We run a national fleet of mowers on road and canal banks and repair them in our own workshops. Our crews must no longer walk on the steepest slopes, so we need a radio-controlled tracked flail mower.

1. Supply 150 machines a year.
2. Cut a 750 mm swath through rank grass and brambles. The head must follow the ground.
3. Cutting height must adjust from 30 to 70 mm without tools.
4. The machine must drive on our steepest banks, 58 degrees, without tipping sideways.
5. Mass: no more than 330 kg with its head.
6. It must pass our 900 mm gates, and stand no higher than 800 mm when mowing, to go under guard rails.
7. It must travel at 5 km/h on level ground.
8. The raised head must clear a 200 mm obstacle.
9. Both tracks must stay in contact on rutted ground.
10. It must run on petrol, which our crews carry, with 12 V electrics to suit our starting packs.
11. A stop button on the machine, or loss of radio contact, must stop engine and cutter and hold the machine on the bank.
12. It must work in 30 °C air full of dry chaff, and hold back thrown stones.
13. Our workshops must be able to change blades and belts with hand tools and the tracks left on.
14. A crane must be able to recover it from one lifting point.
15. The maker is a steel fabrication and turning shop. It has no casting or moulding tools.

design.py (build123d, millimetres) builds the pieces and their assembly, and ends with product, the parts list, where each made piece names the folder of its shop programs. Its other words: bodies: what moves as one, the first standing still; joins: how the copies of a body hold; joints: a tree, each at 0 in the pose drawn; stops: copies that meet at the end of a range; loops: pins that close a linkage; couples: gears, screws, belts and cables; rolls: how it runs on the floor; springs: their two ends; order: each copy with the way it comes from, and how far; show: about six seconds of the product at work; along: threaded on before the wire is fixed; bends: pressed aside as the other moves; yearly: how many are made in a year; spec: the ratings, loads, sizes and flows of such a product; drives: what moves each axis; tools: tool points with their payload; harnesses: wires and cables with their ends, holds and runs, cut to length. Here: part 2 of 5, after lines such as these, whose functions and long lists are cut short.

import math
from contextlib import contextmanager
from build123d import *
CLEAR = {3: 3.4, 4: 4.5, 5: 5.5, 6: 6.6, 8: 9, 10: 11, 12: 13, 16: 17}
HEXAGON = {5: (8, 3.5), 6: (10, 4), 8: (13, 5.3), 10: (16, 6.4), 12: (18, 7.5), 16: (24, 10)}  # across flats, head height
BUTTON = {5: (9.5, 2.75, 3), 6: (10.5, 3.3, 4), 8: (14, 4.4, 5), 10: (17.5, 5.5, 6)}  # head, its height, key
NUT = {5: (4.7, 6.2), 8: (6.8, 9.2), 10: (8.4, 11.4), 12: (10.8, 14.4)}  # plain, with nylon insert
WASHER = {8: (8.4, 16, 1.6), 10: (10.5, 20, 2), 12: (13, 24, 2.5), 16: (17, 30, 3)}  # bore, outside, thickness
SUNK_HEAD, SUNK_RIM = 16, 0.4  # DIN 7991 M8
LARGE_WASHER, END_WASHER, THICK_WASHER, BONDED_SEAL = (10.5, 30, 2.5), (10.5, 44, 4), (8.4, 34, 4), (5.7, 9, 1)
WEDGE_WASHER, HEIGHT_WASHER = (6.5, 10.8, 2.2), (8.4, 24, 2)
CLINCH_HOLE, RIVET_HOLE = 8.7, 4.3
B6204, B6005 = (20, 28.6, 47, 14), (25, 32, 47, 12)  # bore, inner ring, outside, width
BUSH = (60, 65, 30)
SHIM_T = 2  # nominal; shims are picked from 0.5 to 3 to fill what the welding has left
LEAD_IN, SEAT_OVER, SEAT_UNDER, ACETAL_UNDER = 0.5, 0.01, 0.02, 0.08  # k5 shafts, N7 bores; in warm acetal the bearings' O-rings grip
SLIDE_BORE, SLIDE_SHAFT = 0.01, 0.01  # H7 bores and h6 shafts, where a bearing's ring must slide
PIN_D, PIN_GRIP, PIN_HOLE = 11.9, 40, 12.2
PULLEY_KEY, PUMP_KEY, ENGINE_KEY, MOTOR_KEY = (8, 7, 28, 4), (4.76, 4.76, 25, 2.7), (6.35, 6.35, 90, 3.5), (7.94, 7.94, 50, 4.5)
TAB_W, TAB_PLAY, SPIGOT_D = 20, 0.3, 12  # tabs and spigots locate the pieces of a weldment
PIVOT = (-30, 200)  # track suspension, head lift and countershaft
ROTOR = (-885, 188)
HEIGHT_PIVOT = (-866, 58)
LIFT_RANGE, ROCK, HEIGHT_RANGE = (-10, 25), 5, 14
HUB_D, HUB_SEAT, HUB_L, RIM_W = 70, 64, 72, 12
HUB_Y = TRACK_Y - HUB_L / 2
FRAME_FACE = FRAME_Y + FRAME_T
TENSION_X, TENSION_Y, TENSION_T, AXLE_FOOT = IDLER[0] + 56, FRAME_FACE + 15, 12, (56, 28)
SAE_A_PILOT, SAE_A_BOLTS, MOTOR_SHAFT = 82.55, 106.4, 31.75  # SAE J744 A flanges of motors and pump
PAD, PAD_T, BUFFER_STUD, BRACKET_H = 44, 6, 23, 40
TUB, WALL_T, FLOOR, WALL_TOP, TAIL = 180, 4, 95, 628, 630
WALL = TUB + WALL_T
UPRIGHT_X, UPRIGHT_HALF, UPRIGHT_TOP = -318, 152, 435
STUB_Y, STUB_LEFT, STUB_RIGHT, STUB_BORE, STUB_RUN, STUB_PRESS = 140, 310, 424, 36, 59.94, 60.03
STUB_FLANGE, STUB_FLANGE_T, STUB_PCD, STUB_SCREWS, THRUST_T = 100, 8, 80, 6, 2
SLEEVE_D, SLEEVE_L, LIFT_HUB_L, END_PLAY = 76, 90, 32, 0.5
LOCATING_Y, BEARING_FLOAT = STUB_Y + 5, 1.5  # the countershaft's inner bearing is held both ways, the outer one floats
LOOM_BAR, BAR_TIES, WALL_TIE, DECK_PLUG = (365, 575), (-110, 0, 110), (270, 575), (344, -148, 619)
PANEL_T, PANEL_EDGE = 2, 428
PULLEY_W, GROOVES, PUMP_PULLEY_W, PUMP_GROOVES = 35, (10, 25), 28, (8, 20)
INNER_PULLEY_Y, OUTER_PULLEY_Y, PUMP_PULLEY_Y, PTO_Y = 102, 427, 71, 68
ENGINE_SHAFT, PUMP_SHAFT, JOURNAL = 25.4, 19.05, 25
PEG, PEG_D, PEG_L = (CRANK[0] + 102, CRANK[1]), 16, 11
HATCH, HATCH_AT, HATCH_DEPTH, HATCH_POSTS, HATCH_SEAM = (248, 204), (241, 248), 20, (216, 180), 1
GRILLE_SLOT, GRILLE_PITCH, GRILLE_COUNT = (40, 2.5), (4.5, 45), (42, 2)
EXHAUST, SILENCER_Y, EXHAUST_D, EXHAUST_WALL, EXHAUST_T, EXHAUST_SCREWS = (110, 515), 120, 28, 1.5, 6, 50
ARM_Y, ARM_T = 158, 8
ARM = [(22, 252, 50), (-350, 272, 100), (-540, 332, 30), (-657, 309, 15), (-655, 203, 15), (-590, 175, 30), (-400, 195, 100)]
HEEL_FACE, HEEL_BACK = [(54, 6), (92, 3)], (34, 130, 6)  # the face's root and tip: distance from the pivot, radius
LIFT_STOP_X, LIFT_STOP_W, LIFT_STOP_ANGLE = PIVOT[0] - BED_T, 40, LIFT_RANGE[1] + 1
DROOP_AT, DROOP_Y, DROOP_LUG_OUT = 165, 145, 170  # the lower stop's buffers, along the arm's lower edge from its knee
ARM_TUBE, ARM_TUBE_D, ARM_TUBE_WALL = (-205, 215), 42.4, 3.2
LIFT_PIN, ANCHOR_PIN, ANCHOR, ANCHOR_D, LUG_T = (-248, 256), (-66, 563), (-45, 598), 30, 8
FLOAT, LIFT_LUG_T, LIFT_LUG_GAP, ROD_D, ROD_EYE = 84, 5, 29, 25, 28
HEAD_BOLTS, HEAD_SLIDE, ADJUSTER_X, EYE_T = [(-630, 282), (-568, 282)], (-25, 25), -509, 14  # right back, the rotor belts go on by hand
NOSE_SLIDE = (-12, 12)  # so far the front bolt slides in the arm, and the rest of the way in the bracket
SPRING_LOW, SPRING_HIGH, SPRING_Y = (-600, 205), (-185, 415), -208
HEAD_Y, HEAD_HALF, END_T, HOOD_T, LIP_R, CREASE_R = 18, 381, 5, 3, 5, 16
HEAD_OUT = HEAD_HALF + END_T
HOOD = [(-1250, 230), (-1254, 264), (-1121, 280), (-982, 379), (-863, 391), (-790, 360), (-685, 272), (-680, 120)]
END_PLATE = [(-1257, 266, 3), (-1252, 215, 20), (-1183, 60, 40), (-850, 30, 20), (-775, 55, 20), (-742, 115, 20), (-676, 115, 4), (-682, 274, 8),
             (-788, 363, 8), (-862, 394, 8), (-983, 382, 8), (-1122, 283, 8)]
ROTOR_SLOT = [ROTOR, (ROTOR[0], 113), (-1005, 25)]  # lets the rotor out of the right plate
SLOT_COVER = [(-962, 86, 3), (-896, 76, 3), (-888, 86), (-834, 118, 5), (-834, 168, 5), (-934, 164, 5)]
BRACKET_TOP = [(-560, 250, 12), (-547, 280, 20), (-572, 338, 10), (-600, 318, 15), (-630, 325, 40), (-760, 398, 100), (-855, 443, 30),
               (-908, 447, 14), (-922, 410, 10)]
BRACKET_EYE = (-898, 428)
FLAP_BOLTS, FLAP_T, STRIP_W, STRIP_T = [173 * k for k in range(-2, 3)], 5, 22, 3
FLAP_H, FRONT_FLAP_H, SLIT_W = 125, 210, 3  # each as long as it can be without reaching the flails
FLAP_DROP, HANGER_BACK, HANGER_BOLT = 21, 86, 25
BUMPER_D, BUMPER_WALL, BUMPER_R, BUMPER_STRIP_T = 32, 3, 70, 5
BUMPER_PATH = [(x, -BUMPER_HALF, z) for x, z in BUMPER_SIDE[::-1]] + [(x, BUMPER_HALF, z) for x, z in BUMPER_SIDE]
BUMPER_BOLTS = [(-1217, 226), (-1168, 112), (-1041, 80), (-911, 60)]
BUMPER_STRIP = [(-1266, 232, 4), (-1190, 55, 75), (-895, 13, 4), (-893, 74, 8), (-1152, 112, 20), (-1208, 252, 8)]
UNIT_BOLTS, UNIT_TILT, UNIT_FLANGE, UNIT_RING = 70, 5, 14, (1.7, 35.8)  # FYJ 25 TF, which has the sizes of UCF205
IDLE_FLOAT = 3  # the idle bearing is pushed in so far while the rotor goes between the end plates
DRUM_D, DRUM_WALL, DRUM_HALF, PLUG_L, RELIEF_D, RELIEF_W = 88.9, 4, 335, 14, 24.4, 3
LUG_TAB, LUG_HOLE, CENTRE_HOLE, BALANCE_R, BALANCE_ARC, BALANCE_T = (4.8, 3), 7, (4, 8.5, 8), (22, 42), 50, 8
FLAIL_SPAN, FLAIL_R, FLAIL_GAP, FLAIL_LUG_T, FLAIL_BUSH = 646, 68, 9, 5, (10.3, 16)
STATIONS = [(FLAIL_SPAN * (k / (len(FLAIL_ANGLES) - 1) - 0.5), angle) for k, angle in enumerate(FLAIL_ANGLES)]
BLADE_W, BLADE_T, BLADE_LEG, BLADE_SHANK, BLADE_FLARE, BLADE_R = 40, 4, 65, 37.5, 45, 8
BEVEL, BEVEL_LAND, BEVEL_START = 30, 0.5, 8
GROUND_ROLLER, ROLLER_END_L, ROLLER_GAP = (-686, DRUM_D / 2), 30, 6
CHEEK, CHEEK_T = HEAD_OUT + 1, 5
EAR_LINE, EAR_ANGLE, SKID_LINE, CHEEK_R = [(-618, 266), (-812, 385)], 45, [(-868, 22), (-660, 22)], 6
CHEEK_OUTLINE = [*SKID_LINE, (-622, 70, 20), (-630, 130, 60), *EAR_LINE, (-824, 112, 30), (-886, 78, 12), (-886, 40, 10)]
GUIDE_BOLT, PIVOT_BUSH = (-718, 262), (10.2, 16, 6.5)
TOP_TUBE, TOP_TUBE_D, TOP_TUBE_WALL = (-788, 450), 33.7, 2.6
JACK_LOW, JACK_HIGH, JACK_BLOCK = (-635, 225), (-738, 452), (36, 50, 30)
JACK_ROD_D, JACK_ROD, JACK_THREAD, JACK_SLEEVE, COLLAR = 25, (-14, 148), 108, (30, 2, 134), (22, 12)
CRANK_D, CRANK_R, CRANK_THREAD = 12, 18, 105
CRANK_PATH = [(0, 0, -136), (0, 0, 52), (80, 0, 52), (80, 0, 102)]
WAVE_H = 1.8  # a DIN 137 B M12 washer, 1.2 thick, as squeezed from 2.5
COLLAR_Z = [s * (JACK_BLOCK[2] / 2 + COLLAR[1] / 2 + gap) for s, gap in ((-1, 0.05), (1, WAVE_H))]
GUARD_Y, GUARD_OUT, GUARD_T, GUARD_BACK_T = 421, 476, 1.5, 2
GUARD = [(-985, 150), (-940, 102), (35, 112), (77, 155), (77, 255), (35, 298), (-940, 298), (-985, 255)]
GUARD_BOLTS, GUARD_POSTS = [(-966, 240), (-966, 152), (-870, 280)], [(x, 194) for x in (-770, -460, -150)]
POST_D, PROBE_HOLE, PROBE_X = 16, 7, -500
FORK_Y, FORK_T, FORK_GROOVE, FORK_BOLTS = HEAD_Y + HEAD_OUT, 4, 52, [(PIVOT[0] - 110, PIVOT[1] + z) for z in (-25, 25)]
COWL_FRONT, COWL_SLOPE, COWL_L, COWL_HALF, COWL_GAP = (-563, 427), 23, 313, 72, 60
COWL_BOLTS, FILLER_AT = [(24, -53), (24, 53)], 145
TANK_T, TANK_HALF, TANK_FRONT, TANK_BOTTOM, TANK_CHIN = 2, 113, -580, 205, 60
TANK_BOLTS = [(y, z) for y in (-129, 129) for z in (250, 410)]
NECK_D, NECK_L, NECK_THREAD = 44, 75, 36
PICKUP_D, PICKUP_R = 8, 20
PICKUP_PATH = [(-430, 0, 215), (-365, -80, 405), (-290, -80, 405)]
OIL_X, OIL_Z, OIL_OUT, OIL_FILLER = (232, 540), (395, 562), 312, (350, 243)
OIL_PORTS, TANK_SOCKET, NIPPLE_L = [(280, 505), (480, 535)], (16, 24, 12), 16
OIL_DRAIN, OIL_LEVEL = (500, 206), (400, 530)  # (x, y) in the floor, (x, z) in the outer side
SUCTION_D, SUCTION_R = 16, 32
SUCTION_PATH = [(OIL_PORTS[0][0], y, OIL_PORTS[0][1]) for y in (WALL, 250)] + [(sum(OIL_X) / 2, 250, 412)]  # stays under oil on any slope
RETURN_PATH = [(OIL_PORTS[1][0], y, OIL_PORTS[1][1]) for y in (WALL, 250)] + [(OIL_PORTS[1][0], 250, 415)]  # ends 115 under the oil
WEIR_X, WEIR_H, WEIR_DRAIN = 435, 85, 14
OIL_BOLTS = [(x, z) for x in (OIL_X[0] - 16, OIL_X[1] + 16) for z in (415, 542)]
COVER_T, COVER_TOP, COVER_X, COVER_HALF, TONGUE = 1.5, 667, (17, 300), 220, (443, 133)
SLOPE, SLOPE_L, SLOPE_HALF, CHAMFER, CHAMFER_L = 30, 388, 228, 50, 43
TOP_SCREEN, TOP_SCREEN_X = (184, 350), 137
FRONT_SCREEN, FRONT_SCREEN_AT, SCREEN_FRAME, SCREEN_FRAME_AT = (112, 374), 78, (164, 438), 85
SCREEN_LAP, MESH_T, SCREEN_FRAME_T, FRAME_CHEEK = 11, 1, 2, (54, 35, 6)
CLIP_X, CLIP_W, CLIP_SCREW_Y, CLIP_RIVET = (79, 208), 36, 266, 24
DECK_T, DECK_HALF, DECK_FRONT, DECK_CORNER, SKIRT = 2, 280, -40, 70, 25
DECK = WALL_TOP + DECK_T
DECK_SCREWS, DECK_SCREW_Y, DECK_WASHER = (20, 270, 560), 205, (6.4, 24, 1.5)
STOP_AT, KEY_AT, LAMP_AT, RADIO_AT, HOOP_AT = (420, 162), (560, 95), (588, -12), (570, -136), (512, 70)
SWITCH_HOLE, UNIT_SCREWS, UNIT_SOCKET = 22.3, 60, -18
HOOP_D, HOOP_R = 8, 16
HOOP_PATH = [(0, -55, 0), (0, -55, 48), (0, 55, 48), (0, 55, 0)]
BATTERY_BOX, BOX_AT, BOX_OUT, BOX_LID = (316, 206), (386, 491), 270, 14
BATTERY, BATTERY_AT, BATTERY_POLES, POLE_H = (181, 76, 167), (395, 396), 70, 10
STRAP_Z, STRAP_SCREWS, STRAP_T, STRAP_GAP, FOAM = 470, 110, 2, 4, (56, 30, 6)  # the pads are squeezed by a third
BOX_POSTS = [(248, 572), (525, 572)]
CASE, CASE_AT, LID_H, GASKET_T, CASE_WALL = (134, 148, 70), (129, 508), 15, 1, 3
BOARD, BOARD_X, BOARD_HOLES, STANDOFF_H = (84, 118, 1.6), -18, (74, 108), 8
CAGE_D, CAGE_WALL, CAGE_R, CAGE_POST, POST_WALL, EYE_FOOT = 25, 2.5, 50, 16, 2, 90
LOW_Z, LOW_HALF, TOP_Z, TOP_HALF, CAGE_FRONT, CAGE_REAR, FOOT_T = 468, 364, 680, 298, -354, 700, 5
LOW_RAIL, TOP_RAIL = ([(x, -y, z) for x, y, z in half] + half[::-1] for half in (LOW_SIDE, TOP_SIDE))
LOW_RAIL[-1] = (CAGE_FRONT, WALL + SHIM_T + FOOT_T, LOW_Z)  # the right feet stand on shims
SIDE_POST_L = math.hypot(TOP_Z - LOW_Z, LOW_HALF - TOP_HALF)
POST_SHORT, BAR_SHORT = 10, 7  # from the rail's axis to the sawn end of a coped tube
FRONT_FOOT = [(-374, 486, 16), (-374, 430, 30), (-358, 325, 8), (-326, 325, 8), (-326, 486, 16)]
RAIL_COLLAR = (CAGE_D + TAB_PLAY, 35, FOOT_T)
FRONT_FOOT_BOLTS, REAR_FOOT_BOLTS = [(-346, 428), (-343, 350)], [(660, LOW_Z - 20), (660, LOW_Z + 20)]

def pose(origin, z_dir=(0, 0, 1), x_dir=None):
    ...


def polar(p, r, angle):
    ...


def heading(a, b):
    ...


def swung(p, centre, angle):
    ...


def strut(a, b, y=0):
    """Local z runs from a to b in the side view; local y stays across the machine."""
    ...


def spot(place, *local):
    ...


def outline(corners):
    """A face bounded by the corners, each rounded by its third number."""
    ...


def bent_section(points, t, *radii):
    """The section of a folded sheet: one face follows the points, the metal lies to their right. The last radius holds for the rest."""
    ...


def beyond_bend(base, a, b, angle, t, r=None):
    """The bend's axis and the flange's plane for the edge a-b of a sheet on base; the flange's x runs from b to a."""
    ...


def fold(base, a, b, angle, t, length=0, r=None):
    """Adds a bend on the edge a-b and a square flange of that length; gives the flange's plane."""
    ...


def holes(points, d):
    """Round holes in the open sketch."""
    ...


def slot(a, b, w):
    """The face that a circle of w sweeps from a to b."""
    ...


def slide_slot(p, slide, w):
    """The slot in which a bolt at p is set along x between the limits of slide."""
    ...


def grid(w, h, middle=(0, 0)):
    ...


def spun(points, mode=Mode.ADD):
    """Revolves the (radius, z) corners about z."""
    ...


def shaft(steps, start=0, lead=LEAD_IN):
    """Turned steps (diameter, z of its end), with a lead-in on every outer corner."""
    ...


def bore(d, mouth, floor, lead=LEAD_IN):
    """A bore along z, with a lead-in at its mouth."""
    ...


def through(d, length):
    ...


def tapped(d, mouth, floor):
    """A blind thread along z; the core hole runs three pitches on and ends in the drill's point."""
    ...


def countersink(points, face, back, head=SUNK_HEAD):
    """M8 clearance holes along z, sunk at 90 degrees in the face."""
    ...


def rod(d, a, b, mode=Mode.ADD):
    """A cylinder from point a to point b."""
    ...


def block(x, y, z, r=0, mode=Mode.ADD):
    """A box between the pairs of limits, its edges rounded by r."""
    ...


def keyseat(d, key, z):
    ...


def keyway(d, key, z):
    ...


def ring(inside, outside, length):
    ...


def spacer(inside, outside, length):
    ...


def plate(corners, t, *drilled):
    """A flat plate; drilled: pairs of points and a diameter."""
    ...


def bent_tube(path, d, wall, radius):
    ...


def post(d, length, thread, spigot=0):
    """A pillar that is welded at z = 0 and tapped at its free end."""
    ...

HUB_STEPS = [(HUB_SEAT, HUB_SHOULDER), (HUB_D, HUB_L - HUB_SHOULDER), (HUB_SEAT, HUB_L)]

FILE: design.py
def make_idler_hub():
    with BuildPart() as part:
        shaft(HUB_STEPS)
        rod(40, (0, 0, 0), (0, 0, HUB_L), Mode.SUBTRACT)
        bore(B6204[2] - SEAT_UNDER, 0, B6204[3])
        bore(B6204[2] - SEAT_UNDER, HUB_L, HUB_L - B6204[3])
    return part.part


def make_sprocket_hub():
    with BuildPart() as part:
        shaft(HUB_STEPS)
        through(MOTOR_SHAFT, HUB_L)
        keyway(MOTOR_SHAFT, MOTOR_KEY, (0, HUB_L))
    return part.part


def make_idler_axle():
    shoulder = HUB_Y - FRAME_FACE
    end = shoulder + HUB_L - 0.5
    with BuildPart() as part:
        shaft([AXLE_FOOT, (28, shoulder), (B6204[0] + SEAT_OVER, end)])
        tapped(16, 0, 23)
        tapped(10, end, end - 26)
    return part.part


def make_idler_spacer():
    return spacer(20.5, 27, HUB_L - 2 * B6204[3])


def make_thick_washer():
    return ring(*THICK_WASHER)


def make_end_washer():
    return ring(*END_WASHER)


# ---- Lift

def make_lift_arm():
    """Its heel meets the lift stop just past the actuator's end switch, when the ground pushes the head up."""
    face = [(*polar(PIVOT, reach, LIFT_STOP_ANGLE - 90), r) for reach, r in HEEL_FACE]
    with BuildPart() as part:
        with BuildSketch():
            add(outline([*ARM, *face, HEEL_BACK]))
            holes([PIVOT], SLEEVE_D + 0.3)
            for p, slide in zip(HEAD_BOLTS, (NOSE_SLIDE, HEAD_SLIDE)):  # the head slides forward to tighten the rotor belts
                add(slide_slot(p, slide, CLEAR[12]), mode=Mode.SUBTRACT)
            holes([SPRING_LOW], SPIGOT_D + TAB_PLAY)
            add(slot((-520, 228), (-400, 238), 36), mode=Mode.SUBTRACT)
        extrude(amount=ARM_T)
    return part.part


def make_lift_hub():
    return spacer(BUSH[1], SLEEVE_D, LIFT_HUB_L)


def make_adjuster_lug():
    return plate([(0, -18), (27.5, -15, 6), (27.5, 15, 6), (0, 18)], PAD_T, ([(SHIM_T + ARM_T + EYE_T / 2, 0)], 12.5))


def make_droop_lug():
    """Welded under the arm, with a fillet on both sides. When the floating head drops, its buffer lands on the belly and spares the actuator."""
    half, out = PAD / 2, DROOP_LUG_OUT - DROOP_Y
    return plate([(-half, -half, 4), (half, -half, 4), (half, out), (-half, out)], ARM_T, ([(0, 0)], CLEAR[8]))


def make_lift_tube():
    return ring(ARM_TUBE_D - 2 * ARM_TUBE_WALL, ARM_TUBE_D, 2 * ARM_Y)


def make_lift_lug():
    """One of a pair, between which the actuator's rod passes. With the rod right out the head floats from its buffers to 9 degrees up."""
    slack = polar(LIFT_PIN, FLOAT, heading(ANCHOR_PIN, LIFT_PIN))
    with BuildPart() as part:
        with BuildSketch():
            add(slot(LIFT_PIN, slack, 32))
            add(outline([LIFT_PIN, slack, polar(ARM_TUBE, 30, -100), polar(ARM_TUBE, 30, 70)]))
            with Locations(ARM_TUBE):
                Circle(33)
            holes([ARM_TUBE], ARM_TUBE_D + 0.3)
            add(slot(LIFT_PIN, slack, PIN_HOLE), mode=Mode.SUBTRACT)
        extrude(amount=LIFT_LUG_T)
    return part.part


def link(a, d, b, hole, t, rim=9):
    """A lug that is threaded on a tube of d at a and has a pin hole at b."""
    with BuildPart() as part:
        with BuildSketch():
            add(slot(a, b, hole + 2 * rim))
            with Locations(a):
                Circle(d / 2 + rim)
            holes([a], d + 0.3)
            holes([b], hole)
        extrude(amount=t)
    return part.part


def make_anchor_lug():
    return link(ANCHOR, ANCHOR_D, ANCHOR_PIN, PIN_HOLE, LUG_T)


def make_anchor_bar():
    length = 2 * TUB - SHIM_T
    with BuildPart() as part:
        shaft([(ANCHOR_D, length)])
        tapped(12, 0, 26)
        tapped(12, length, length - 26)
    return part.part


def shim(d):
    """Drops over its bolt, which is only started, and hangs there."""
    side, legs = CLEAR[d] / 2 + 8, 2.5 * CLEAR[d]
    with BuildPart() as part:
        with BuildSketch():
            add(outline([(-side, -legs, 3), (side, -legs, 3), (side, side, 3), (-side, side, 3)]))
            add(slot((0, 0), (0, -legs), CLEAR[d]), mode=Mode.SUBTRACT)
        extrude(amount=SHIM_T)
    return part.part


def make_large_shim():
    return shim(12)


def make_small_shim():
    return shim(8)


def make_clevis_pin():
    with BuildPart() as part:
        shaft([(PIN_D, 0), (18, 4)], start=-PIN_GRIP - 5)
        spun([(4.5, -PIN_GRIP - 1.35), (7, -PIN_GRIP - 1.35), (7, -PIN_GRIP - 0.2), (4.5, -PIN_GRIP - 0.2)], Mode.SUBTRACT)  # DIN 6799 9
    return part.part


# ---- Belt drives

PULLEY_SEAT = JOURNAL - 0.03
SHAFT_END = OUTER_PULLEY_Y + PULLEY_W - 0.5
KEY_Y = (INNER_PULLEY_Y + PULLEY_W / 2, OUTER_PULLEY_Y + PULLEY_W / 2)


def make_countershaft():
    """z is the machine's y."""
    start = INNER_PULLEY_Y + 0.5
    with BuildPart() as part:
        shaft([(PULLEY_SEAT, LOCATING_Y - 1), (JOURNAL + SEAT_OVER, LOCATING_Y + B6005[3]), (30, STUB_RIGHT - B6005[3]),
               (JOURNAL + SEAT_OVER, STUB_RIGHT + 1), (PULLEY_SEAT, SHAFT_END)], start)
        tapped(8, start, start + 21)
        tapped(8, SHAFT_END, SHAFT_END - 21)
        for y in KEY_Y:
            keyseat(JOURNAL, PULLEY_KEY, y)
    return part.part


def make_pulley_spacer():
    return spacer(25.1, 31, LOCATING_Y - INNER_PULLEY_Y - PULLEY_W)


def make_torque_peg():
    """Stands loosely in the slot of the clutch's tab. With the clutch drawn out by 20, a new belt passes between the two."""
    with BuildPart() as part:
        shaft([(SPIGOT_D, 0), (PEG_D, PEG_L)], -WALL_T)
    return part.part


def make_hatch_post():
    return post(POST_D, HATCH_DEPTH, 8, WALL_T)


def hatch_half(grille):
    """Half of a pan, open toward the other half. The upper one slides off rearward inside the track, the lower one drops behind the track plate."""
    (x, y), seam = (v / 2 for v in HATCH), HATCH_SEAM / 2
    with BuildPart() as part:
        with BuildSketch():
            add(outline([(-x, seam), (x, seam), (x, y), (-x, y)]))
            holes(grid(*HATCH_POSTS)[1::2], CLEAR[8])
            if grille:
                with Locations((0, y / 2)):
                    with GridLocations(*GRILLE_PITCH, *GRILLE_COUNT):
                        SlotOverall(*GRILLE_SLOT, rotation=90, mode=Mode.SUBTRACT)
        extrude(amount=COVER_T)
        for a, b in (((x, seam), (x, y - 1)), ((x - 1, y), (1 - x, y)), ((-x, y - 1), (-x, seam))):
            fold(Plane.XY, a, b, -90, COVER_T, HATCH_DEPTH - COVER_T - END_PLAY)
    return part.part


def make_clutch_guard():
    """Two shut in the clutch, the crankshaft's end and the whole opening in the wall."""
    return hatch_half(False)


def make_intake_cover():
    """Two on the left, whose grilles let outside air into the engine's fan and keep stones and grass out."""
    return hatch_half(True)


STUB_SLIDE = [-x for x in HEAD_SLIDE[::-1]]


def make_guard_fork():
    """Runs in the right stub's groove and holds the belt guard's tail sideways."""
    with BuildPart() as part:
        with BuildSketch():
            with Locations((PIVOT[0] - 35, PIVOT[1])):
                RectangleRounded(178, 92, 10)
            add(slide_slot(PIVOT, (STUB_SLIDE[0], 60), FORK_GROOVE + 1), mode=Mode.SUBTRACT)
        extrude(amount=FORK_T)
    return part.part


def make_guard_back():
    with BuildPart() as part:
        with BuildSketch():
            add(outline([(*p, 5) for p in GUARD]))
            holes([ROTOR], 40)
            holes(GUARD_BOLTS + FORK_BOLTS, CLEAR[8])
            add(slide_slot(PIVOT, STUB_SLIDE, BUSH[0] + 1), mode=Mode.SUBTRACT)  # rides on the stub
        extrude(amount=GUARD_BACK_T)
    return part.part


def pan(corners, t, depth, *drilled):
    """A face with a flange folded down on each side; the corners run anticlockwise."""
    with BuildPart() as part:
        add(plate(corners, t, *drilled))
        for a, b in zip(corners, corners[1:] + corners[:1]):
            fold(Plane.XY, polar(a, 1, heading(a, b)), polar(b, -1, heading(a, b)), -90, t, depth - 2 * t)
    return part.part


def make_belt_guard():
    """A probe through the hole in its top tries the outer belt's tension."""
    top, depth = -GUARD[-2][1], OUTER_PULLEY_Y + GROOVES[1] - GUARD_OUT + GUARD_T
    with BuildPart() as part:
        add(pan([(x, -z) for x, z in GUARD[::-1]], GUARD_T, GUARD_OUT - GUARD_Y, ([(x, -z) for x, z in GUARD_POSTS], CLEAR[8])))
        rod(PROBE_HOLE, (PROBE_X, top, depth), (PROBE_X, top - 3 * GUARD_T, depth), Mode.SUBTRACT)
    return part.part


def make_guard_post():
    return post(POST_D, GUARD_OUT - GUARD_T - GUARD_Y - GUARD_BACK_T, 8)


def make_guard_spacer():
    return ring(8, 20, GUARD_Y - HEAD_Y - HEAD_OUT)


def exhaust_face(t):
    return plate([(-34, -19, 12), (34, -19, 12), (34, 19, 12), (-34, 19, 12)], t, ([(0, 0)], EXHAUST_D - 2 * EXHAUST_WALL),
                 ([(-EXHAUST_SCREWS / 2, 0), (EXHAUST_SCREWS / 2, 0)], CLEAR[6]))


def make_exhaust_flange():
    return exhaust_face(EXHAUST_T)


def make_tail_pipe():
    return ring(EXHAUST_D - 2 * EXHAUST_WALL, EXHAUST_D, 160)


# ---- Flail head

UNIT_HOLES = [swung(p, ROTOR, UNIT_TILT) for p in grid(UNIT_BOLTS, UNIT_BOLTS, ROTOR)]
LIP_ANGLE, FLAT_ANGLE = heading(HOOD[1], HOOD[0]), heading(HOOD[1], HOOD[2])
HOOD_BOLT = polar(HOOD[1], HANGER_BACK + HANGER_BOLT, FLAT_ANGLE)
LIP_BOLT = polar(HOOD[1], FLAP_DROP, LIP_ANGLE)


def bolt_row(p, angle):
    """The row of five M8 holes through a section that is extruded along z."""
    for z in FLAP_BOLTS:
        rod(CLEAR[8], (*polar(p, -5, angle), z), (*polar(p, 5, angle), z), Mode.SUBTRACT)


def make_hood():
    with BuildPart() as part:
        with BuildSketch():
            add(bent_section(HOOD, HOOD_T, LIP_R, CREASE_R))
        extrude(amount=HEAD_HALF, both=True)
        bolt_row(HOOD_BOLT, FLAT_ANGLE + 90)
        bolt_row(LIP_BOLT, LIP_ANGLE + 90)
    return part.part


def make_flap_hanger():
    with BuildPart() as part:
        with BuildSketch():
            add(bent_section([(0, -45), (0, 0), (40, 0)], HOOD_T))
        extrude(amount=HEAD_HALF - 4, both=True)
        bolt_row((HANGER_BOLT, 0), 90)
        bolt_row((0, -FLAP_DROP - 10), 0)
    return part.part


def flap_rim(below):
    half = HEAD_HALF - 14
    return [(-half, -below, 3), (half, -below, 3), (half, STRIP_W / 2, 3), (-half, STRIP_W / 2, 3)]


FLAP_HOLES = [(y, 0) for y in FLAP_BOLTS]
FLAP_SLITS = range(-300, 301, 60)  # they let the grass in; those of the two flaps are staggered
INNER_SLITS = [((y + 30, -FLAP_H), (y + 30, -38), SLIT_W) for y in FLAP_SLITS[:-1]]
FRONT_SLITS = [((y, -FRONT_FLAP_H), (y, -38), SLIT_W) for y in FLAP_SLITS]


def flap(height, slits):
    with BuildPart() as part:
        with BuildSketch():
            add(outline(flap_rim(height)))
            holes(FLAP_HOLES, CLEAR[8])
            add([slot(*slit) for slit in slits], mode=Mode.SUBTRACT)
        extrude(amount=FLAP_T)
    return part.part


def make_rubber_flap():
    return flap(FLAP_H, INNER_SLITS)


def make_front_flap():
    return flap(FRONT_FLAP_H, FRONT_SLITS)


def make_flap_strip():
    return plate(flap_rim(STRIP_W / 2), STRIP_T, (FLAP_HOLES, CLEAR[8]))


SUNK_BOLTS = [*BUMPER_BOLTS, HEIGHT_PIVOT]


def end_plate(side):
    """The screws of bumper and height pivot lie flush in its inner face, which the end flails sweep."""
    with BuildPart() as part:
        with BuildSketch():
            add(outline(END_PLATE))
            holes([*UNIT_HOLES, GUIDE_BOLT], CLEAR[10])
            if side < 0:
                holes([ROTOR], 10)
            else:
                for a, b in zip(ROTOR_SLOT, ROTOR_SLOT[1:]):
                    add(slot(a, b, 28), mode=Mode.SUBTRACT)
                holes([ROTOR], 40)
        extrude(amount=END_T)
        countersink(SUNK_BOLTS, *(END_T, 0)[::side])
    return part.part


def make_left_end_plate():
    return end_plate(-1)


def make_right_end_plate():
    return end_plate(1)


def make_slot_cover():
    return plate(SLOT_COVER, PANEL_T, (UNIT_HOLES[::2], CLEAR[10]))


def make_head_bracket():
    seat = [polar(HOOD[4], 54, heading(HOOD[4], HOOD[3])), *HOOD[4:7], polar(HOOD[6], 24, heading(HOOD[6], HOOD[7]))]
    with BuildPart() as part:
        with BuildSketch():
            add(outline(seat + BRACKET_TOP))
            add(slide_slot(HEAD_BOLTS[0], [bolt - head for bolt, head in zip(NOSE_SLIDE, HEAD_SLIDE)], CLEAR[12]), mode=Mode.SUBTRACT)
            holes(HEAD_BOLTS[1:], CLEAR[12])
            holes([BRACKET_EYE], 12)
        extrude(amount=ARM_T)
    return part.part


def make_jack_foot_lug():
    top, low = (polar(HOOD[6], s, heading(HOOD[6], HOOD[7])) for s in (22, 85))
    x, z = JACK_LOW
    return plate([top, low, (x + 16, z - 16, 12), (x + 16, z + 16, 12)], PAD_T, ([JACK_LOW], PIN_HOLE))


def make_bumper():
    return bent_tube(BUMPER_PATH, BUMPER_D, BUMPER_WALL, BUMPER_R)


def make_bumper_strip():
    return plate(BUMPER_STRIP, BUMPER_STRIP_T, (BUMPER_BOLTS, CLEAR[8]))


LUG_SEATS = [(*polar((0, 0), DRUM_D / 2, angle), DRUM_HALF + z + s * (FLAIL_GAP + FLAIL_LUG_T) / 2) for z, angle in STATIONS for s in (-1, 1)]


def make_rotor_tube():
    with BuildPart() as part:
        add(ring(DRUM_D - 2 * DRUM_WALL, DRUM_D, 2 * DRUM_HALF))
        for p in LUG_SEATS:  # each takes the tab of a lug
            rod(LUG_HOLE, (0, 0, p[2]), p, Mode.SUBTRACT)
    return part.part


def make_balance_weight():
    """Two at each end of the bare drum. Drawn opposite; the balancing machine gives the angles at which they are welded, to G 6.3."""
    with BuildPart() as part:
        with BuildSketch():
            Circle(BALANCE_R[1])
            Circle(BALANCE_R[0], mode=Mode.SUBTRACT)
            add(outline([(0, 0), *[polar((0, 0), DRUM_D, s * BALANCE_ARC / 2) for s in (-1, 1)]]), mode=Mode.INTERSECT)
        extrude(amount=BALANCE_T)
    return part.part


# Both journals are ground between centres on the welded rotor, which is then balanced bare and coated.
# The flails go on after the oven, in sets of blades, bush, bolt and nut that are weighed alike to 1 g.
PLUG_D = DRUM_D - 2 * DRUM_WALL - 0.3
ROTOR_PLUG = [(PLUG_D, DRUM_HALF), (DRUM_D, DRUM_HALF + 4)]  # from the rotor's middle
IDLE_END = [*ROTOR_PLUG, (32, HEAD_HALF - UNIT_RING[1] - IDLE_FLOAT), (JOURNAL - SLIDE_SHAFT, HEAD_HALF - IDLE_FLOAT)]
DRIVE_END = [*ROTOR_PLUG, (32, HEAD_HALF - UNIT_RING[1]), (JOURNAL + SEAT_OVER, HEAD_HALF - 2), (PULLEY_SEAT, SHAFT_END - HEAD_Y)]


def rotor_end(steps):
    """Plug and journal, with a relief for the grinding wheel at the bearing's shoulder."""
    shaft(steps, DRUM_HALF - PLUG_L)
    d, shoulder = steps[2]
    spun([(RELIEF_D / 2, shoulder), (d, shoulder), (d, shoulder + RELIEF_W), (RELIEF_D / 2, shoulder + RELIEF_W)], Mode.SUBTRACT)


def make_rotor_idle_end():
    with BuildPart() as part:
        rotor_end(IDLE_END)
        (d, mouth, depth), end = CENTRE_HOLE, IDLE_END[-1][1]
        cone = (mouth - d) / 2 / math.tan(math.radians(30))  # DIN 332 A
        spun([(0, end), (mouth / 2, end), (d / 2, end - cone), (d / 2, end - depth), (0, end - depth - 0.3 * d)], Mode.SUBTRACT)
    return part.part


def make_rotor_drive_end():
    end = DRIVE_END[-1][1]
    with BuildPart() as part:
        rotor_end(DRIVE_END)
        tapped(8, end, end - 21)
        keyseat(JOURNAL, PULLEY_KEY, KEY_Y[1] - HEAD_Y)
    return part.part


def make_rotor_spacer():
    return spacer(25.2, 32, OUTER_PULLEY_Y - HEAD_Y - HEAD_HALF + UNIT_RING[0])


def make_flail_lug():
    with BuildPart() as part:
        with BuildSketch():
            add(outline([(30, -24), (FLAIL_R + 16, -15, 13), (FLAIL_R + 16, 15, 13), (30, 24)]))
            Circle(DRUM_D / 2, mode=Mode.SUBTRACT)
            with Locations((DRUM_D / 2, 0)):
                Rectangle(2 * LUG_TAB[1], LUG_TAB[0])
            holes([(FLAIL_R, 0)], 10.5)
        extrude(amount=FLAIL_LUG_T)
    return part.part


def make_flail_bush():
    """Clamped between the lugs; the blades swing on it."""
    return spacer(*FLAIL_BUSH, FLAIL_GAP)


BLADE_BEND = (Plane.XY, (BLADE_W / 2, 0), (-BLADE_W / 2, 0), BLADE_FLARE, BLADE_T)
BLADE_EYE = beyond_bend(*BLADE_BEND, r=BLADE_R)[1].location * Pos(BLADE_W / 2, BLADE_SHANK)


def make_blade():
    """Half of a Y-flail, lying on its cutting leg; both edges are ground, so that it can be turned round."""
    half, top = BLADE_W / 2, BLADE_SHANK + 18
    with BuildPart() as part:
        block((-half, half), (-BLADE_LEG, 0), (0, BLADE_T))
        with BuildSketch(fold(*BLADE_BEND, r=BLADE_R)):
            add(outline([(0, 0), (BLADE_W, 0), (BLADE_W, top, 18), (0, top, 18)]))
            holes([(half, BLADE_SHANK)], FLAIL_BUSH[1] + 0.5)
        extrude(amount=BLADE_T)
        run = (BLADE_T - BEVEL_LAND) / math.tan(math.radians(BEVEL))
        with BuildSketch(Plane.XZ.offset(BEVEL_START)):
            for s in (-1, 1):
                add(outline([(s * half, BEVEL_LAND), (s * half, BLADE_T), (s * (half - run), BLADE_T)]))
        extrude(amount=BLADE_LEG, mode=Mode.SUBTRACT)
    return part.part


def ear(side):
    """The plane of a cheek's ear, and where the top tube's axis meets its inner face."""
    plane = beyond_bend(Plane.XY, *EAR_LINE, side * EAR_ANGLE, CHEEK_T, CHEEK_R)[1]
    inner = plane.offset(CHEEK_T if side > 0 else 0)
    depth = (inner.origin - Vector(TOP_TUBE)).dot(inner.z_dir) / inner.z_dir.Z
    return plane, Vector(*TOP_TUBE, depth)


TOP_TUBE_HALF = CHEEK + ear(-1)[1].Z


def cheek(side):
    """A side plate of the roller frame: the ear leans in to the top tube, the skid is folded out."""
    plane, meet = ear(side)
    u, v, _ = plane.to_local_coords(meet)
    with BuildPart() as part:
        with BuildSketch():
            add(outline(CHEEK_OUTLINE))
            holes([GROUND_ROLLER], CLEAR[10])
            holes([HEIGHT_PIVOT], PIVOT_BUSH[1] + 0.3)
            arc = Edge.make_three_point_arc(*[swung(GUIDE_BOLT, HEIGHT_PIVOT, HEIGHT_RANGE * k / 2) for k in range(3)])
            SlotArc(arc, PIVOT_BUSH[1] + 0.4, mode=Mode.SUBTRACT)
        extrude(amount=CHEEK_T)
        fold(Plane.XY, *SKID_LINE, -90 * side, CHEEK_T, 22, CHEEK_R)
        with BuildSketch(fold(Plane.XY, *EAR_LINE, side * EAR_ANGLE, CHEEK_T, r=CHEEK_R)):
            base = math.dist(*EAR_LINE)
            add(outline([(0, 0), (base, 0), (base, 28, 20), (u + 12, v + 32, 20), (u - 30, v + 32, 20), (u - 22, v - 30, 40), (0, 20, 20)]))
        extrude(amount=CHEEK_T)
    return part.part


def make_left_cheek():
    return cheek(-1)


def make_right_cheek():
    return cheek(1)


def make_top_tube():
    with BuildPart() as part:
        with BuildSketch():
            Circle(TOP_TUBE_D / 2)
            Circle(TOP_TUBE_D / 2 - TOP_TUBE_WALL, mode=Mode.SUBTRACT)
        extrude(amount=TOP_TUBE_HALF + TOP_TUBE_D, both=True)
        for s in (-1, 1):  # mitred to the ears
            split(bisect_by=Plane(origin=(0, 0, s * TOP_TUBE_HALF), z_dir=(math.tan(math.radians(EAR_ANGLE)), 0, s)), keep=Keep.BOTTOM)
    return part.part


def make_jack_head_lug():
    return link(TOP_TUBE, TOP_TUBE_D, JACK_HIGH, PIVOT_BUSH[1] + 0.3, CHEEK_T, rim=7)


def make_scraper():
    return plate([(-CHEEK, -15), (CHEEK, -15), (CHEEK, 15), (-CHEEK, 15)], PAD_T)


def make_roller_tube():
    return ring(DRUM_D - 2 * DRUM_WALL, DRUM_D, 2 * (CHEEK - ROLLER_GAP - ROLLER_END_L + 8))

def make_roller_end():
    with BuildPart() as part:
        shaft([(PLUG_D, 8), (DRUM_D, ROLLER_END_L)])
        rod(40, (0, 0, 0), (0, 0, ROLLER_END_L), Mode.SUBTRACT)
        bore(B6204[2] - SEAT_UNDER, ROLLER_END_L, ROLLER_END_L - B6204[3])
    return part.part


def make_roller_pin():
    with BuildPart() as part:
        shaft([(B6204[0] + SEAT_OVER, 0), (28, ROLLER_GAP)], start=-B6204[3] - 2)
        rod(10, (0, 0, -B6204[3] - 2), (0, 0, ROLLER_GAP), Mode.SUBTRACT)
    return part.part


def make_pivot_bush():
    return spacer(*PIVOT_BUSH)


def make_height_bush():
    return spacer(8.2, *PIVOT_BUSH[1:])


def make_jack_rod():
    low, top = JACK_ROD
    with BuildPart() as part:
        shaft([(JACK_ROD_D, top)], low)
        tapped(12, top, top - JACK_THREAD)
        rod(PIN_HOLE, (0, -JACK_ROD_D, 0), (0, JACK_ROD_D, 0), Mode.SUBTRACT)
    return part.part


def make_jack_block():
    with BuildPart() as part:
        Box(*JACK_BLOCK)
        Hole(PIN_HOLE / 2)
        rod(10, (0, -JACK_BLOCK[1], 0), (0, JACK_BLOCK[1], 0), Mode.SUBTRACT)
    return part.part


SLEEVE_HOLE_Z = JACK_SLEEVE[2] + JACK_BLOCK[2] / 2 + COLLAR_Z[0]


def make_jack_sleeve():
    d, t, length = JACK_SLEEVE
    with BuildPart() as part:
        add(ring(d - 2 * t, d, length))
        rod(6, (-d, 0, SLEEVE_HOLE_Z), (d, 0, SLEEVE_HOLE_Z), Mode.SUBTRACT)  # lets the lower collar's pin in
    return part.part


def make_jack_collar():
    d, height = COLLAR
    with BuildPart() as part:
        shaft([(d, height)])
        through(CRANK_D + 0.1, height)
        rod(4, (-d, 0, height / 2), (d, 0, height / 2), Mode.SUBTRACT)
    return part.part


def make_height_crank():
    with BuildPart() as part:
        add(bent_tube(CRANK_PATH, CRANK_D, 0, CRANK_R))
        for z in COLLAR_Z:
            rod(4, (-CRANK_D, 0, z), (CRANK_D, 0, z), Mode.SUBTRACT)
    return part.part


# ---- Tanks

COWL = strut(COWL_FRONT, polar(COWL_FRONT, 1, COWL_SLOPE + 90))
TANK_ROOF = polar(COWL_FRONT, COWL_GAP, COWL_SLOPE - 90)
TANK = [(x, TANK_ROOF[1] + (x - TANK_ROOF[0]) * math.tan(math.radians(COWL_SLOPE))) for x in (TANK_FRONT, UPRIGHT_X - TANK_T)]
TANK = [(UPRIGHT_X - TANK_T, TANK_BOTTOM), (TANK_FRONT + TANK_CHIN, TANK_BOTTOM), (TANK_FRONT, TANK_BOTTOM + TANK_CHIN), *TANK]
TANK_R = 8


def make_fuel_tank_shell():
    filler = polar(TANK_ROOF, FILLER_AT, COWL_SLOPE)
    with BuildPart() as part:
        with BuildSketch():
            add(bent_section([*TANK[:-1], polar(TANK[-1], -TANK_T * math.tan(math.radians(COWL_SLOPE)), COWL_SLOPE)], TANK_T, TANK_R))
        extrude(amount=TANK_HALF, both=True)
        rod(NECK_THREAD, (*polar(filler, 5, COWL_SLOPE + 90), 0), (*polar(filler, 5, COWL_SLOPE - 90), 0), Mode.SUBTRACT)
    return part.part


def make_fuel_tank_side():
    return plate([TANK[0], *[(*p, TANK_R + TANK_T) for p in TANK[1:-1]], TANK[-1]], TANK_T)


def make_fuel_tank_back():
    half, low, top = UPRIGHT_HALF - 2, TANK_BOTTOM - 4, TANK[-1][1] + 2
    return plate([(-half, low, 8), (half, low, 8), (half, top, 20), (-half, top, 20)], TANK_T, (TANK_BOLTS, CLEAR[8]),
                 ([PICKUP_PATH[-1][1:]], PICKUP_D + 0.2))


def make_fuel_pickup():
    return bent_tube(PICKUP_PATH, PICKUP_D, 1, PICKUP_R)


def make_filler_neck():
    with BuildPart() as part:
        shaft([(NECK_D, NECK_L)])
        rod(NECK_THREAD - 2, (0, 0, 0), (0, 0, NECK_L), Mode.SUBTRACT)
        rod(NECK_THREAD, (0, 0, NECK_L - 20), (0, 0, NECK_L), Mode.SUBTRACT)  # M36 x 2
    return part.part


def make_cowl_post():
    return post(POST_D, COWL_GAP, 8)


def make_tank_cowl():
    side, cut = 62, 45
    with BuildPart() as part:
        with BuildSketch():
            add(outline([(0, -COWL_HALF), (COWL_L, -COWL_HALF), (COWL_L, COWL_HALF), (0, COWL_HALF)]))
            holes(COWL_BOLTS, CLEAR[8])
            holes([(FILLER_AT, 0)], NECK_D + 0.5)
        extrude(amount=COVER_T)
        with BuildSketch(fold(Plane.XY, (1, -COWL_HALF), (COWL_L - 1, -COWL_HALF), -48, COVER_T)):
            add(outline([(0, 0), (COWL_L - 2, 0), (COWL_L - 2, side, 3), (cut, side, 3), (0, 12)]))
        extrude(amount=COVER_T)
        with BuildSketch(fold(Plane.XY, (COWL_L - 1, COWL_HALF), (1, COWL_HALF), -48, COVER_T)):
            add(outline([(0, 0), (COWL_L - 2, 0), (COWL_L - 2, 12), (COWL_L - 2 - cut, side, 3), (0, side, 3)]))
        extrude(amount=COVER_T)
        width = 2 * COWL_HALF - 2
        with BuildSketch(fold(Plane.XY, (0, width / 2), (0, -width / 2), -50, COVER_T)):
            add(outline([(0, 0), (width, 0), (width, 3), (width + 42, 55, 5), (width + 42, 68, 5), (-42, 68, 5), (-42, 55, 5), (0, 3)]))
        extrude(amount=COVER_T)
        fold(Plane.XY, (COWL_L, -width / 2), (COWL_L, width / 2), -60, COVER_T, 32)
    return part.part


OIL_SECTION = [(WALL + TANK_T, OIL_Z[1]), (OIL_OUT, OIL_Z[1]), (OIL_OUT, OIL_Z[0]), (WALL + TANK_T, OIL_Z[0])]  # (y, z)


def make_oil_tank_shell():
    with BuildPart() as part:
        with BuildSketch(Plane.XY.offset(OIL_X[0])):
            add(bent_section(OIL_SECTION, TANK_T))
        extrude(amount=OIL_X[1] - OIL_X[0])
        rod(NECK_THREAD, (OIL_FILLER[1], OIL_Z[1] - TANK_T, OIL_FILLER[0]), (OIL_FILLER[1], OIL_Z[1], OIL_FILLER[0]), Mode.SUBTRACT)
        rod(SUCTION_D + 0.2, *[(OIL_DRAIN[1], OIL_Z[0] + t, OIL_DRAIN[0]) for t in (0, TANK_T)], Mode.SUBTRACT)
        rod(SUCTION_D + 0.2, *[(OIL_OUT - t, OIL_LEVEL[1], OIL_LEVEL[0]) for t in (0, TANK_T)], Mode.SUBTRACT)
    return part.part


def make_oil_tank_end():
    a, b, c, d = OIL_SECTION
    return plate([a, (*b, 2 * TANK_T), (*c, 2 * TANK_T), d], TANK_T)


def make_oil_tank_back():
    (x0, x1), (z0, z1) = OIL_X, OIL_Z
    return plate([(x0 - 30, z0 - 4, 8), (x1 + 30, z0 - 4, 8), (x1 + 30, z1 + 4, 8), (x0 - 30, z1 + 4, 8)], TANK_T, (OIL_BOLTS, CLEAR[8]),
                 (OIL_PORTS, SUCTION_D + 0.2))


def make_suction_pipe():
    return bent_tube(SUCTION_PATH, SUCTION_D, 2, SUCTION_R)


def make_return_pipe():
    return bent_tube(RETURN_PATH, SUCTION_D, 2, SUCTION_R)


def make_oil_weir():
    """The returning oil rises over it and sheds its air before it reaches the suction pipe; the cut corners let the tank drain."""
    near, far, low = WALL + TANK_T, OIL_OUT - TANK_T - END_PLAY, OIL_Z[0] + TANK_T
    return plate([(near, low + WEIR_DRAIN), (near + WEIR_DRAIN, low), (far - WEIR_DRAIN, low), (far, low + WEIR_DRAIN), (far, low + WEIR_H),
                  (near, low + WEIR_H)], TANK_T)


def make_tank_socket():
    return ring(*TANK_SOCKET)  # M16 x 1.5


# ---- Covers

def screen_rivets(size):
    x, y = (v / 2 + SCREEN_LAP for v in size)
    return [(s * x, k * (y - 25) / 1.5) for s in (-1, 1) for k in (-1.5, -0.5, 0.5, 1.5)] + [(0, -y), (0, y)]


SLOPE_BEND = (Plane.XY, (COVER_X[0], COVER_HALF - 1), (COVER_X[0], 1 - COVER_HALF), -SLOPE, COVER_T)
SLOPE_PLANE = Plane(beyond_bend(*SLOPE_BEND)[1].location * Pos(COVER_HALF - 1, 0) * Rot(0, 0, 90))  # x runs down the slope
CLIP_KNEE = COVER_HALF + 2 * COVER_T * math.tan(math.radians(CHAMFER / 2)) + (COVER_TOP - DECK) / math.tan(math.radians(CHAMFER))
CLIP_HOLE = polar((CLIP_KNEE, 0), CLIP_RIVET, 180 - CHAMFER)  # (y, height over the deck)
CLIP_RIVETS = [pose((x + dx, s * CLIP_HOLE[0], DECK + CLIP_HOLE[1]), (0, s * math.sin(math.radians(CHAMFER)), math.cos(math.radians(CHAMFER))))
               for s in (-1, 1) for x in CLIP_X for dx in (-9, 9)]


def make_engine_cover():
    (front, rear), (tip, narrow) = COVER_X, TONGUE
    with BuildPart() as part:
        with BuildSketch():
            add(outline([(front, -COVER_HALF), (rear, -COVER_HALF), (rear, -narrow), (tip, -narrow), (tip, narrow), (rear, narrow),
                         (rear, COVER_HALF), (front, COVER_HALF)]))
            with Locations((TOP_SCREEN_X, 0)):
                RectangleRounded(*TOP_SCREEN, 24, mode=Mode.SUBTRACT)
                holes(screen_rivets(TOP_SCREEN), RIVET_HOLE)
        extrude(amount=COVER_T)
        fold(Plane.XY, (front + 1, -COVER_HALF), (rear, -COVER_HALF), -CHAMFER, COVER_T, CHAMFER_L)
        fold(Plane.XY, (rear, COVER_HALF), (front + 1, COVER_HALF), -CHAMFER, COVER_T, CHAMFER_L)
        for a, b in (((rear + 12, -narrow), (tip - 1, -narrow)), ((tip, 1 - narrow), (tip, narrow - 1)), ((tip - 1, narrow), (rear + 12, narrow))):
            fold(Plane.XY, a, b, -90, COVER_T, COVER_TOP - DECK - 2 * COVER_T)
        fold(*SLOPE_BEND)
        with BuildSketch(SLOPE_PLANE):
            half = [(0, COVER_HALF - 1), (60, COVER_HALF - 1), (110, SLOPE_HALF), (SLOPE_L, SLOPE_HALF)]
            add(outline([(x, -y) for x, y in half] + half[::-1]))
            with Locations((FRONT_SCREEN_AT, 0)):
                RectangleRounded(*FRONT_SCREEN, 24, mode=Mode.SUBTRACT)
                holes(screen_rivets(FRONT_SCREEN), RIVET_HOLE)
        extrude(amount=COVER_T)
        fold(SLOPE_PLANE, (115, -SLOPE_HALF), (SLOPE_L, -SLOPE_HALF), -90, COVER_T, 25)
        fold(SLOPE_PLANE, (SLOPE_L, SLOPE_HALF), (115, SLOPE_HALF), -90, COVER_T, 25)
        for place in CLIP_RIVETS:
            local = Pos(0, 0, COVER_T - COVER_TOP) * place
            rod(RIVET_HOLE, spot(local, 0, 0, 1), spot(local, 0, 0, -3), Mode.SUBTRACT)
    return part.part


def make_screen_frame():
    """Its cheeks close the gap between the cover's slope and the deck."""
    (length, high, low), middle = FRAME_CHEEK, SCREEN_FRAME_AT - FRONT_SCREEN_AT
    a, b, c, d = grid(*SCREEN_FRAME, (middle, 0))
    with BuildPart() as part:
        with BuildSketch():
            add(outline([a, (*c, 6), (*d, 6), b]))
            RectangleRounded(*FRONT_SCREEN, 24, mode=Mode.SUBTRACT)
            holes(screen_rivets(FRONT_SCREEN), RIVET_HOLE)
        extrude(amount=SCREEN_FRAME_T)
        for edge, depths in (((a, polar(a, length, 0)), (high, low)), ((polar(b, length, 0), b), (low, high))):
            with BuildSketch(fold(Plane.XY, *edge, -90, SCREEN_FRAME_T)):
                add(outline([(0, 0), (length, 0), (length, depths[0], 2), (0, depths[1], 2)]))
            extrude(amount=SCREEN_FRAME_T)
    return part.part


def make_cover_clip():
    with BuildPart() as part:
        with BuildSketch(Plane.YZ):
            add(bent_section([(DECK_HALF - 4, 0), (CLIP_KNEE, 0), polar((CLIP_KNEE, 0), CLIP_RIVET + 10, 180 - CHAMFER)], MESH_T, 2))
        extrude(amount=CLIP_W / 2, both=True)
        rod(CLEAR[6], (0, CLIP_SCREW_Y, -1), (0, CLIP_SCREW_Y, 3), Mode.SUBTRACT)
        for x in (-9, 9):
            rod(RIVET_HOLE, (x, *polar(CLIP_HOLE, -1, 90 - CHAMFER)), (x, *polar(CLIP_HOLE, 3, 90 - CHAMFER)), Mode.SUBTRACT)
    return part.part


DECK_TIES, PLUG_TIE = [(485, y) for y in (-70, 30, 100)], (430, DECK_PLUG[1])


def make_deck():
    half, shoulder, corner = DECK_HALF - 2 * DECK_T, DECK_FRONT + DECK_CORNER, TAIL - DECK_CORNER
    side = [(COVER_X[1] + 40, TUB, 20), (DECK_FRONT, TUB, 4), (DECK_FRONT, half - DECK_CORNER), (shoulder, half), (corner, half),
            (TAIL, half - DECK_CORNER)]
    with BuildPart() as part:
        with BuildSketch():
            add(outline([(x, -y, *r) for x, y, *r in side] + side[::-1]))
            holes([(x, s * DECK_SCREW_Y) for x in DECK_SCREWS for s in (-1, 1)], CLEAR[6])
            holes([(x, s * CLIP_SCREW_Y) for x in CLIP_X for s in (-1, 1)], CLINCH_HOLE)
            holes([STOP_AT, KEY_AT], SWITCH_HOLE)  # IEC 60947-5-1
            holes([OIL_FILLER], NECK_D + 4)
            holes([(DECK_PLUG[0] + 14, DECK_PLUG[1])], CLEAR[6])  # takes the clip of the loom's socket
            for x, y in (LAMP_AT, RADIO_AT):
                holes([(x, y - UNIT_SCREWS / 2), (x, y + UNIT_SCREWS / 2)], CLEAR[5])
                holes([(x + UNIT_SOCKET, y)], 32)
            with Locations(*DECK_TIES, Pos(PLUG_TIE) * Rot(0, 0, 90)):
                with GridLocations(10, 0, 2, 1):  # a bridge for a cable tie
                    Rectangle(3, 7, mode=Mode.SUBTRACT)
        extrude(amount=DECK_T)
        fold(Plane.XY, (shoulder, -half), (corner, -half), -90, DECK_T, SKIRT)
        fold(Plane.XY, (corner, half), (shoulder, half), -90, DECK_T, SKIRT)
        fold(Plane.XY, (TAIL, DECK_CORNER - half), (TAIL, half - DECK_CORNER), -90, DECK_T, SKIRT)
    return part.part


def make_key_guard():
    return bent_tube(HOOP_PATH, HOOP_D, 0, HOOP_R)


def make_battery_shelf():
    half = BATTERY[0] / 2 + 5
    return plate([(-half, 0), (half, 0), (half, BATTERY[1] + 4, 6), (-half, BATTERY[1] + 4, 6)], WALL_T)


def make_battery_stop():
    return plate([(-40, 0), (40, 0), (30, 50, 8), (-30, 50, 8)], WALL_T)


def make_battery_strap():
    x, y, foot = BATTERY[0] / 2 + STRAP_GAP, BATTERY[1] + STRAP_GAP, STRAP_SCREWS + 10
    with BuildPart() as part:
        with BuildSketch(Plane.XZ):
            add(bent_section([(foot, 0), (x, 0), (x, y), (-x, y), (-x, 0), (-foot, 0)], STRAP_T))
        extrude(amount=FOAM[1] / 2, both=True)
        for s in (-1, 1):
            rod(CLEAR[5], (s * STRAP_SCREWS, 0, 0), (s * STRAP_SCREWS, 0, STRAP_T), Mode.SUBTRACT)
    return part.part


def make_battery_post():
    return post(POST_D, BOX_OUT - COVER_T - WALL, 8)


def make_battery_box_side():
    x, z = (v / 2 for v in BATTERY_BOX)
    with BuildPart() as part:
        with BuildSketch():
            add(bent_section([(x, -z), (-x, -z), (-x, z - COVER_T)], COVER_T))
        extrude(amount=BOX_OUT - COVER_T - WALL - END_PLAY)
    return part.part


def make_battery_cover():
    a, b, c, d = grid(*BATTERY_BOX, BOX_AT)
    return pan([a, c, d, b], COVER_T, BOX_LID, (BOX_POSTS, CLEAR[8]))


def make_controller_board():
    with BuildPart() as part:
        with BuildSketch():
            Rectangle(*BOARD[:2])
            holes(grid(*BOARD_HOLES), 3.2)
        extrude(amount=BOARD[2])
    return part.part


# ---- Cage

def make_lower_rail():
    return bent_tube(LOW_RAIL, CAGE_D, CAGE_WALL, CAGE_R)


def make_top_rail():
    return bent_tube(TOP_RAIL, CAGE_D, CAGE_WALL, CAGE_R)


def coped(d, wall, span, short):
    """A tube along x between two rails whose axes run along z, span apart."""
    with BuildPart() as part:
        with BuildSketch(Plane.YZ.offset(short)):
            Circle(d / 2)
            if wall:
                Circle(d / 2 - wall, mode=Mode.SUBTRACT)
        extrude(amount=span - 2 * short)
        with Locations((0, 0), (span, 0)):
            Cylinder(CAGE_D / 2, 2 * d, mode=Mode.SUBTRACT)
    return part.part


def make_side_post():
    return coped(CAGE_POST, POST_WALL, SIDE_POST_L, POST_SHORT)


def make_rear_post():
    return coped(CAGE_POST, POST_WALL, TOP_Z - LOW_Z, POST_SHORT)


def make_cross_bar():
    """Solid, since the machine is hoisted by it."""
    return coped(CAGE_D, 0, 2 * TOP_HALF, BAR_SHORT)


def make_lifting_eye():
    with BuildPart() as part:
        with BuildSketch():
            add(outline([(-EYE_FOOT, 0), (EYE_FOOT, 0), (EYE_FOOT, 8, 3), (32, 66, 30), (-32, 66, 30), (-EYE_FOOT, 8, 3)]))
            with Locations((0, 31)):
                SlotOverall(62, 40, mode=Mode.SUBTRACT)
        extrude(amount=FOOT_T)
    return part.part


def make_rail_collar():
    return ring(*RAIL_COLLAR)


def make_front_foot():
    return plate(FRONT_FOOT, FOOT_T, (FRONT_FOOT_BOLTS, CLEAR[8]), ([(CAGE_FRONT, LOW_Z)], 6))


def make_left_front_foot():
    """The relief spring passes over its screws."""
    with BuildPart() as part:
        add(make_front_foot())
        countersink(FRONT_FOOT_BOLTS, FOOT_T, 0)
    return part.part


def make_rear_foot():
    corners = [(TAIL + 12, LOW_Z - 36, 8), (CAGE_REAR - 2, LOW_Z - 36, 16), (CAGE_REAR - 2, LOW_Z + 36, 16), (TAIL + 12, LOW_Z + 36, 8)]
    return plate(corners, FOOT_T, (REAR_FOOT_BOLTS, CLEAR[8]), ([(CAGE_REAR, LOW_Z)], CAGE_D + 0.1))


# ---- Bought: standard parts

def hexagon(flats, low, high, mode=Mode.ADD):
    corners = [polar((0, 0), flats / math.sqrt(3), 60 * k) for k in range(6)]
    extrude(Pos(0, 0, low) * outline(corners), high - low, dir=(0, 0, 1), mode=mode)


def make_bolt(d, length):
    with BuildPart() as part:
        shaft([(d, 1)], -length)
        hexagon(HEXAGON[d][0], 0, HEXAGON[d][1])
    return part.part


def make_button_screw(d, length):
    head, height, key = BUTTON[d]
    with BuildPart() as part:
        shaft([(d, 1)], -length)
        spun([(0, 0), (head / 2, 0), (head / 2, 0.2 * height), (0.3 * head, height, 0.2 * head), (0, height)])
        hexagon(key, 0.4 * height, height, Mode.SUBTRACT)
    return part.part


def make_cap_screw(d, length):
    with BuildPart() as part:
        shaft([(d, 0), (1.5 * d + 1, d)], -length, lead=0.3)
        hexagon(0.8 * d, d / 2, d, Mode.SUBTRACT)
    return part.part


def make_sunk_screw(length):
    """M8; the top of its cone is z = 0."""
    tip, r = SUNK_RIM - length, SUNK_HEAD / 2
    with BuildPart() as part:
        spun([(0, tip), (4 - LEAD_IN, tip), (4, tip + LEAD_IN), (4, 4 - r), (r, 0), (r, SUNK_RIM), (0, SUNK_RIM)])
        hexagon(5, -3, SUNK_RIM, Mode.SUBTRACT)
    return part.part


def make_nut(d, insert=False):
    with BuildPart() as part:
        hexagon(HEXAGON[d][0], 0, NUT[d][0])
        if insert:
            rod(0.9 * HEXAGON[d][0], (0, 0, 0), (0, 0, NUT[d][1]))
        Hole(d / 2)
    return part.part


def make_lock_nut(d):
    return make_nut(d, True)


def make_washer(d):
    return ring(*WASHER[d])


def make_large_washer():
    return ring(*LARGE_WASHER)


def make_height_washer():
    return ring(*HEIGHT_WASHER)


def make_wedge_washer():
    return ring(*WEDGE_WASHER)


def make_bonded_seal():
    return ring(*BONDED_SEAL)


def make_exhaust_gasket():
    return exhaust_face(GASKET_T)


def make_foam_pad():
    with BuildPart() as part:
        Box(*FOAM, align=(Align.CENTER, Align.CENTER, Align.MIN))
    return part.part


def make_wave_washer():
    return ring(13, 24, WAVE_H)


def make_pump_washer():
    return ring(5.3, 25, 1.5)


def make_deck_washer():
    return ring(*DECK_WASHER)


def make_clinch_nut():
    with BuildPart() as part:
        spun([(3, -0.9), (CLINCH_HOLE / 2, -0.9), (CLINCH_HOLE / 2, 0), (5.5, 0), (5.5, 4), (3, 4)])
    return part.part


def rivet(grip):
    with BuildPart() as part:
        spun([(0, 0.5), (1.2, 0.5), (1.2, 1.7), (2.7, 1.4), (4.2, 0.6), (4.2, 0), (2, 0), (2, -grip), (2.9, -grip), (2.9, -grip - 2), (2, -grip - 4),
              (0, -grip - 4)])
    return part.part


def make_short_rivet():
    return rivet(COVER_T + MESH_T)


def make_long_rivet():
    return rivet(COVER_T + MESH_T + SCREEN_FRAME_T)


def make_wall_rivet():
    return rivet(WALL_T + MESH_T)


def make_wheel_bearing_inner():
    return ring(B6204[0], B6204[1], B6204[3])


def make_wheel_bearing_outer():
    return ring(B6204[1] + 0.1, *B6204[2:])


def make_shaft_bearing_inner():
    return ring(B6005[0], B6005[1], B6005[3])


def make_shaft_bearing_outer():
    return ring(B6005[1] + 0.1, *B6005[2:])


def make_plain_bush():
    return ring(*BUSH)


def make_thrust_ring():
    return ring(60.2, 75, THRUST_T)


def make_pulley_shim():
    return ring(25.1, 31, OUTER_PULLEY_Y - STUB_RIGHT)


CIRCLIP_T = 2  # ring thickness
CIRCLIP_LUG = 7.4  # height of the lugs, across the ring
CIRCLIP_B = 5.8  # ring's width opposite the gap
CIRCLIP_HOLE = 2.5  # plier holes
CIRCLIP_WIDE = 5.0  # width of a lug, along the ring
CIRCLIP_GROOVE = 57  # groove diameter
CIRCLIP_GAP = 6.3  # gap between the lugs, fitted
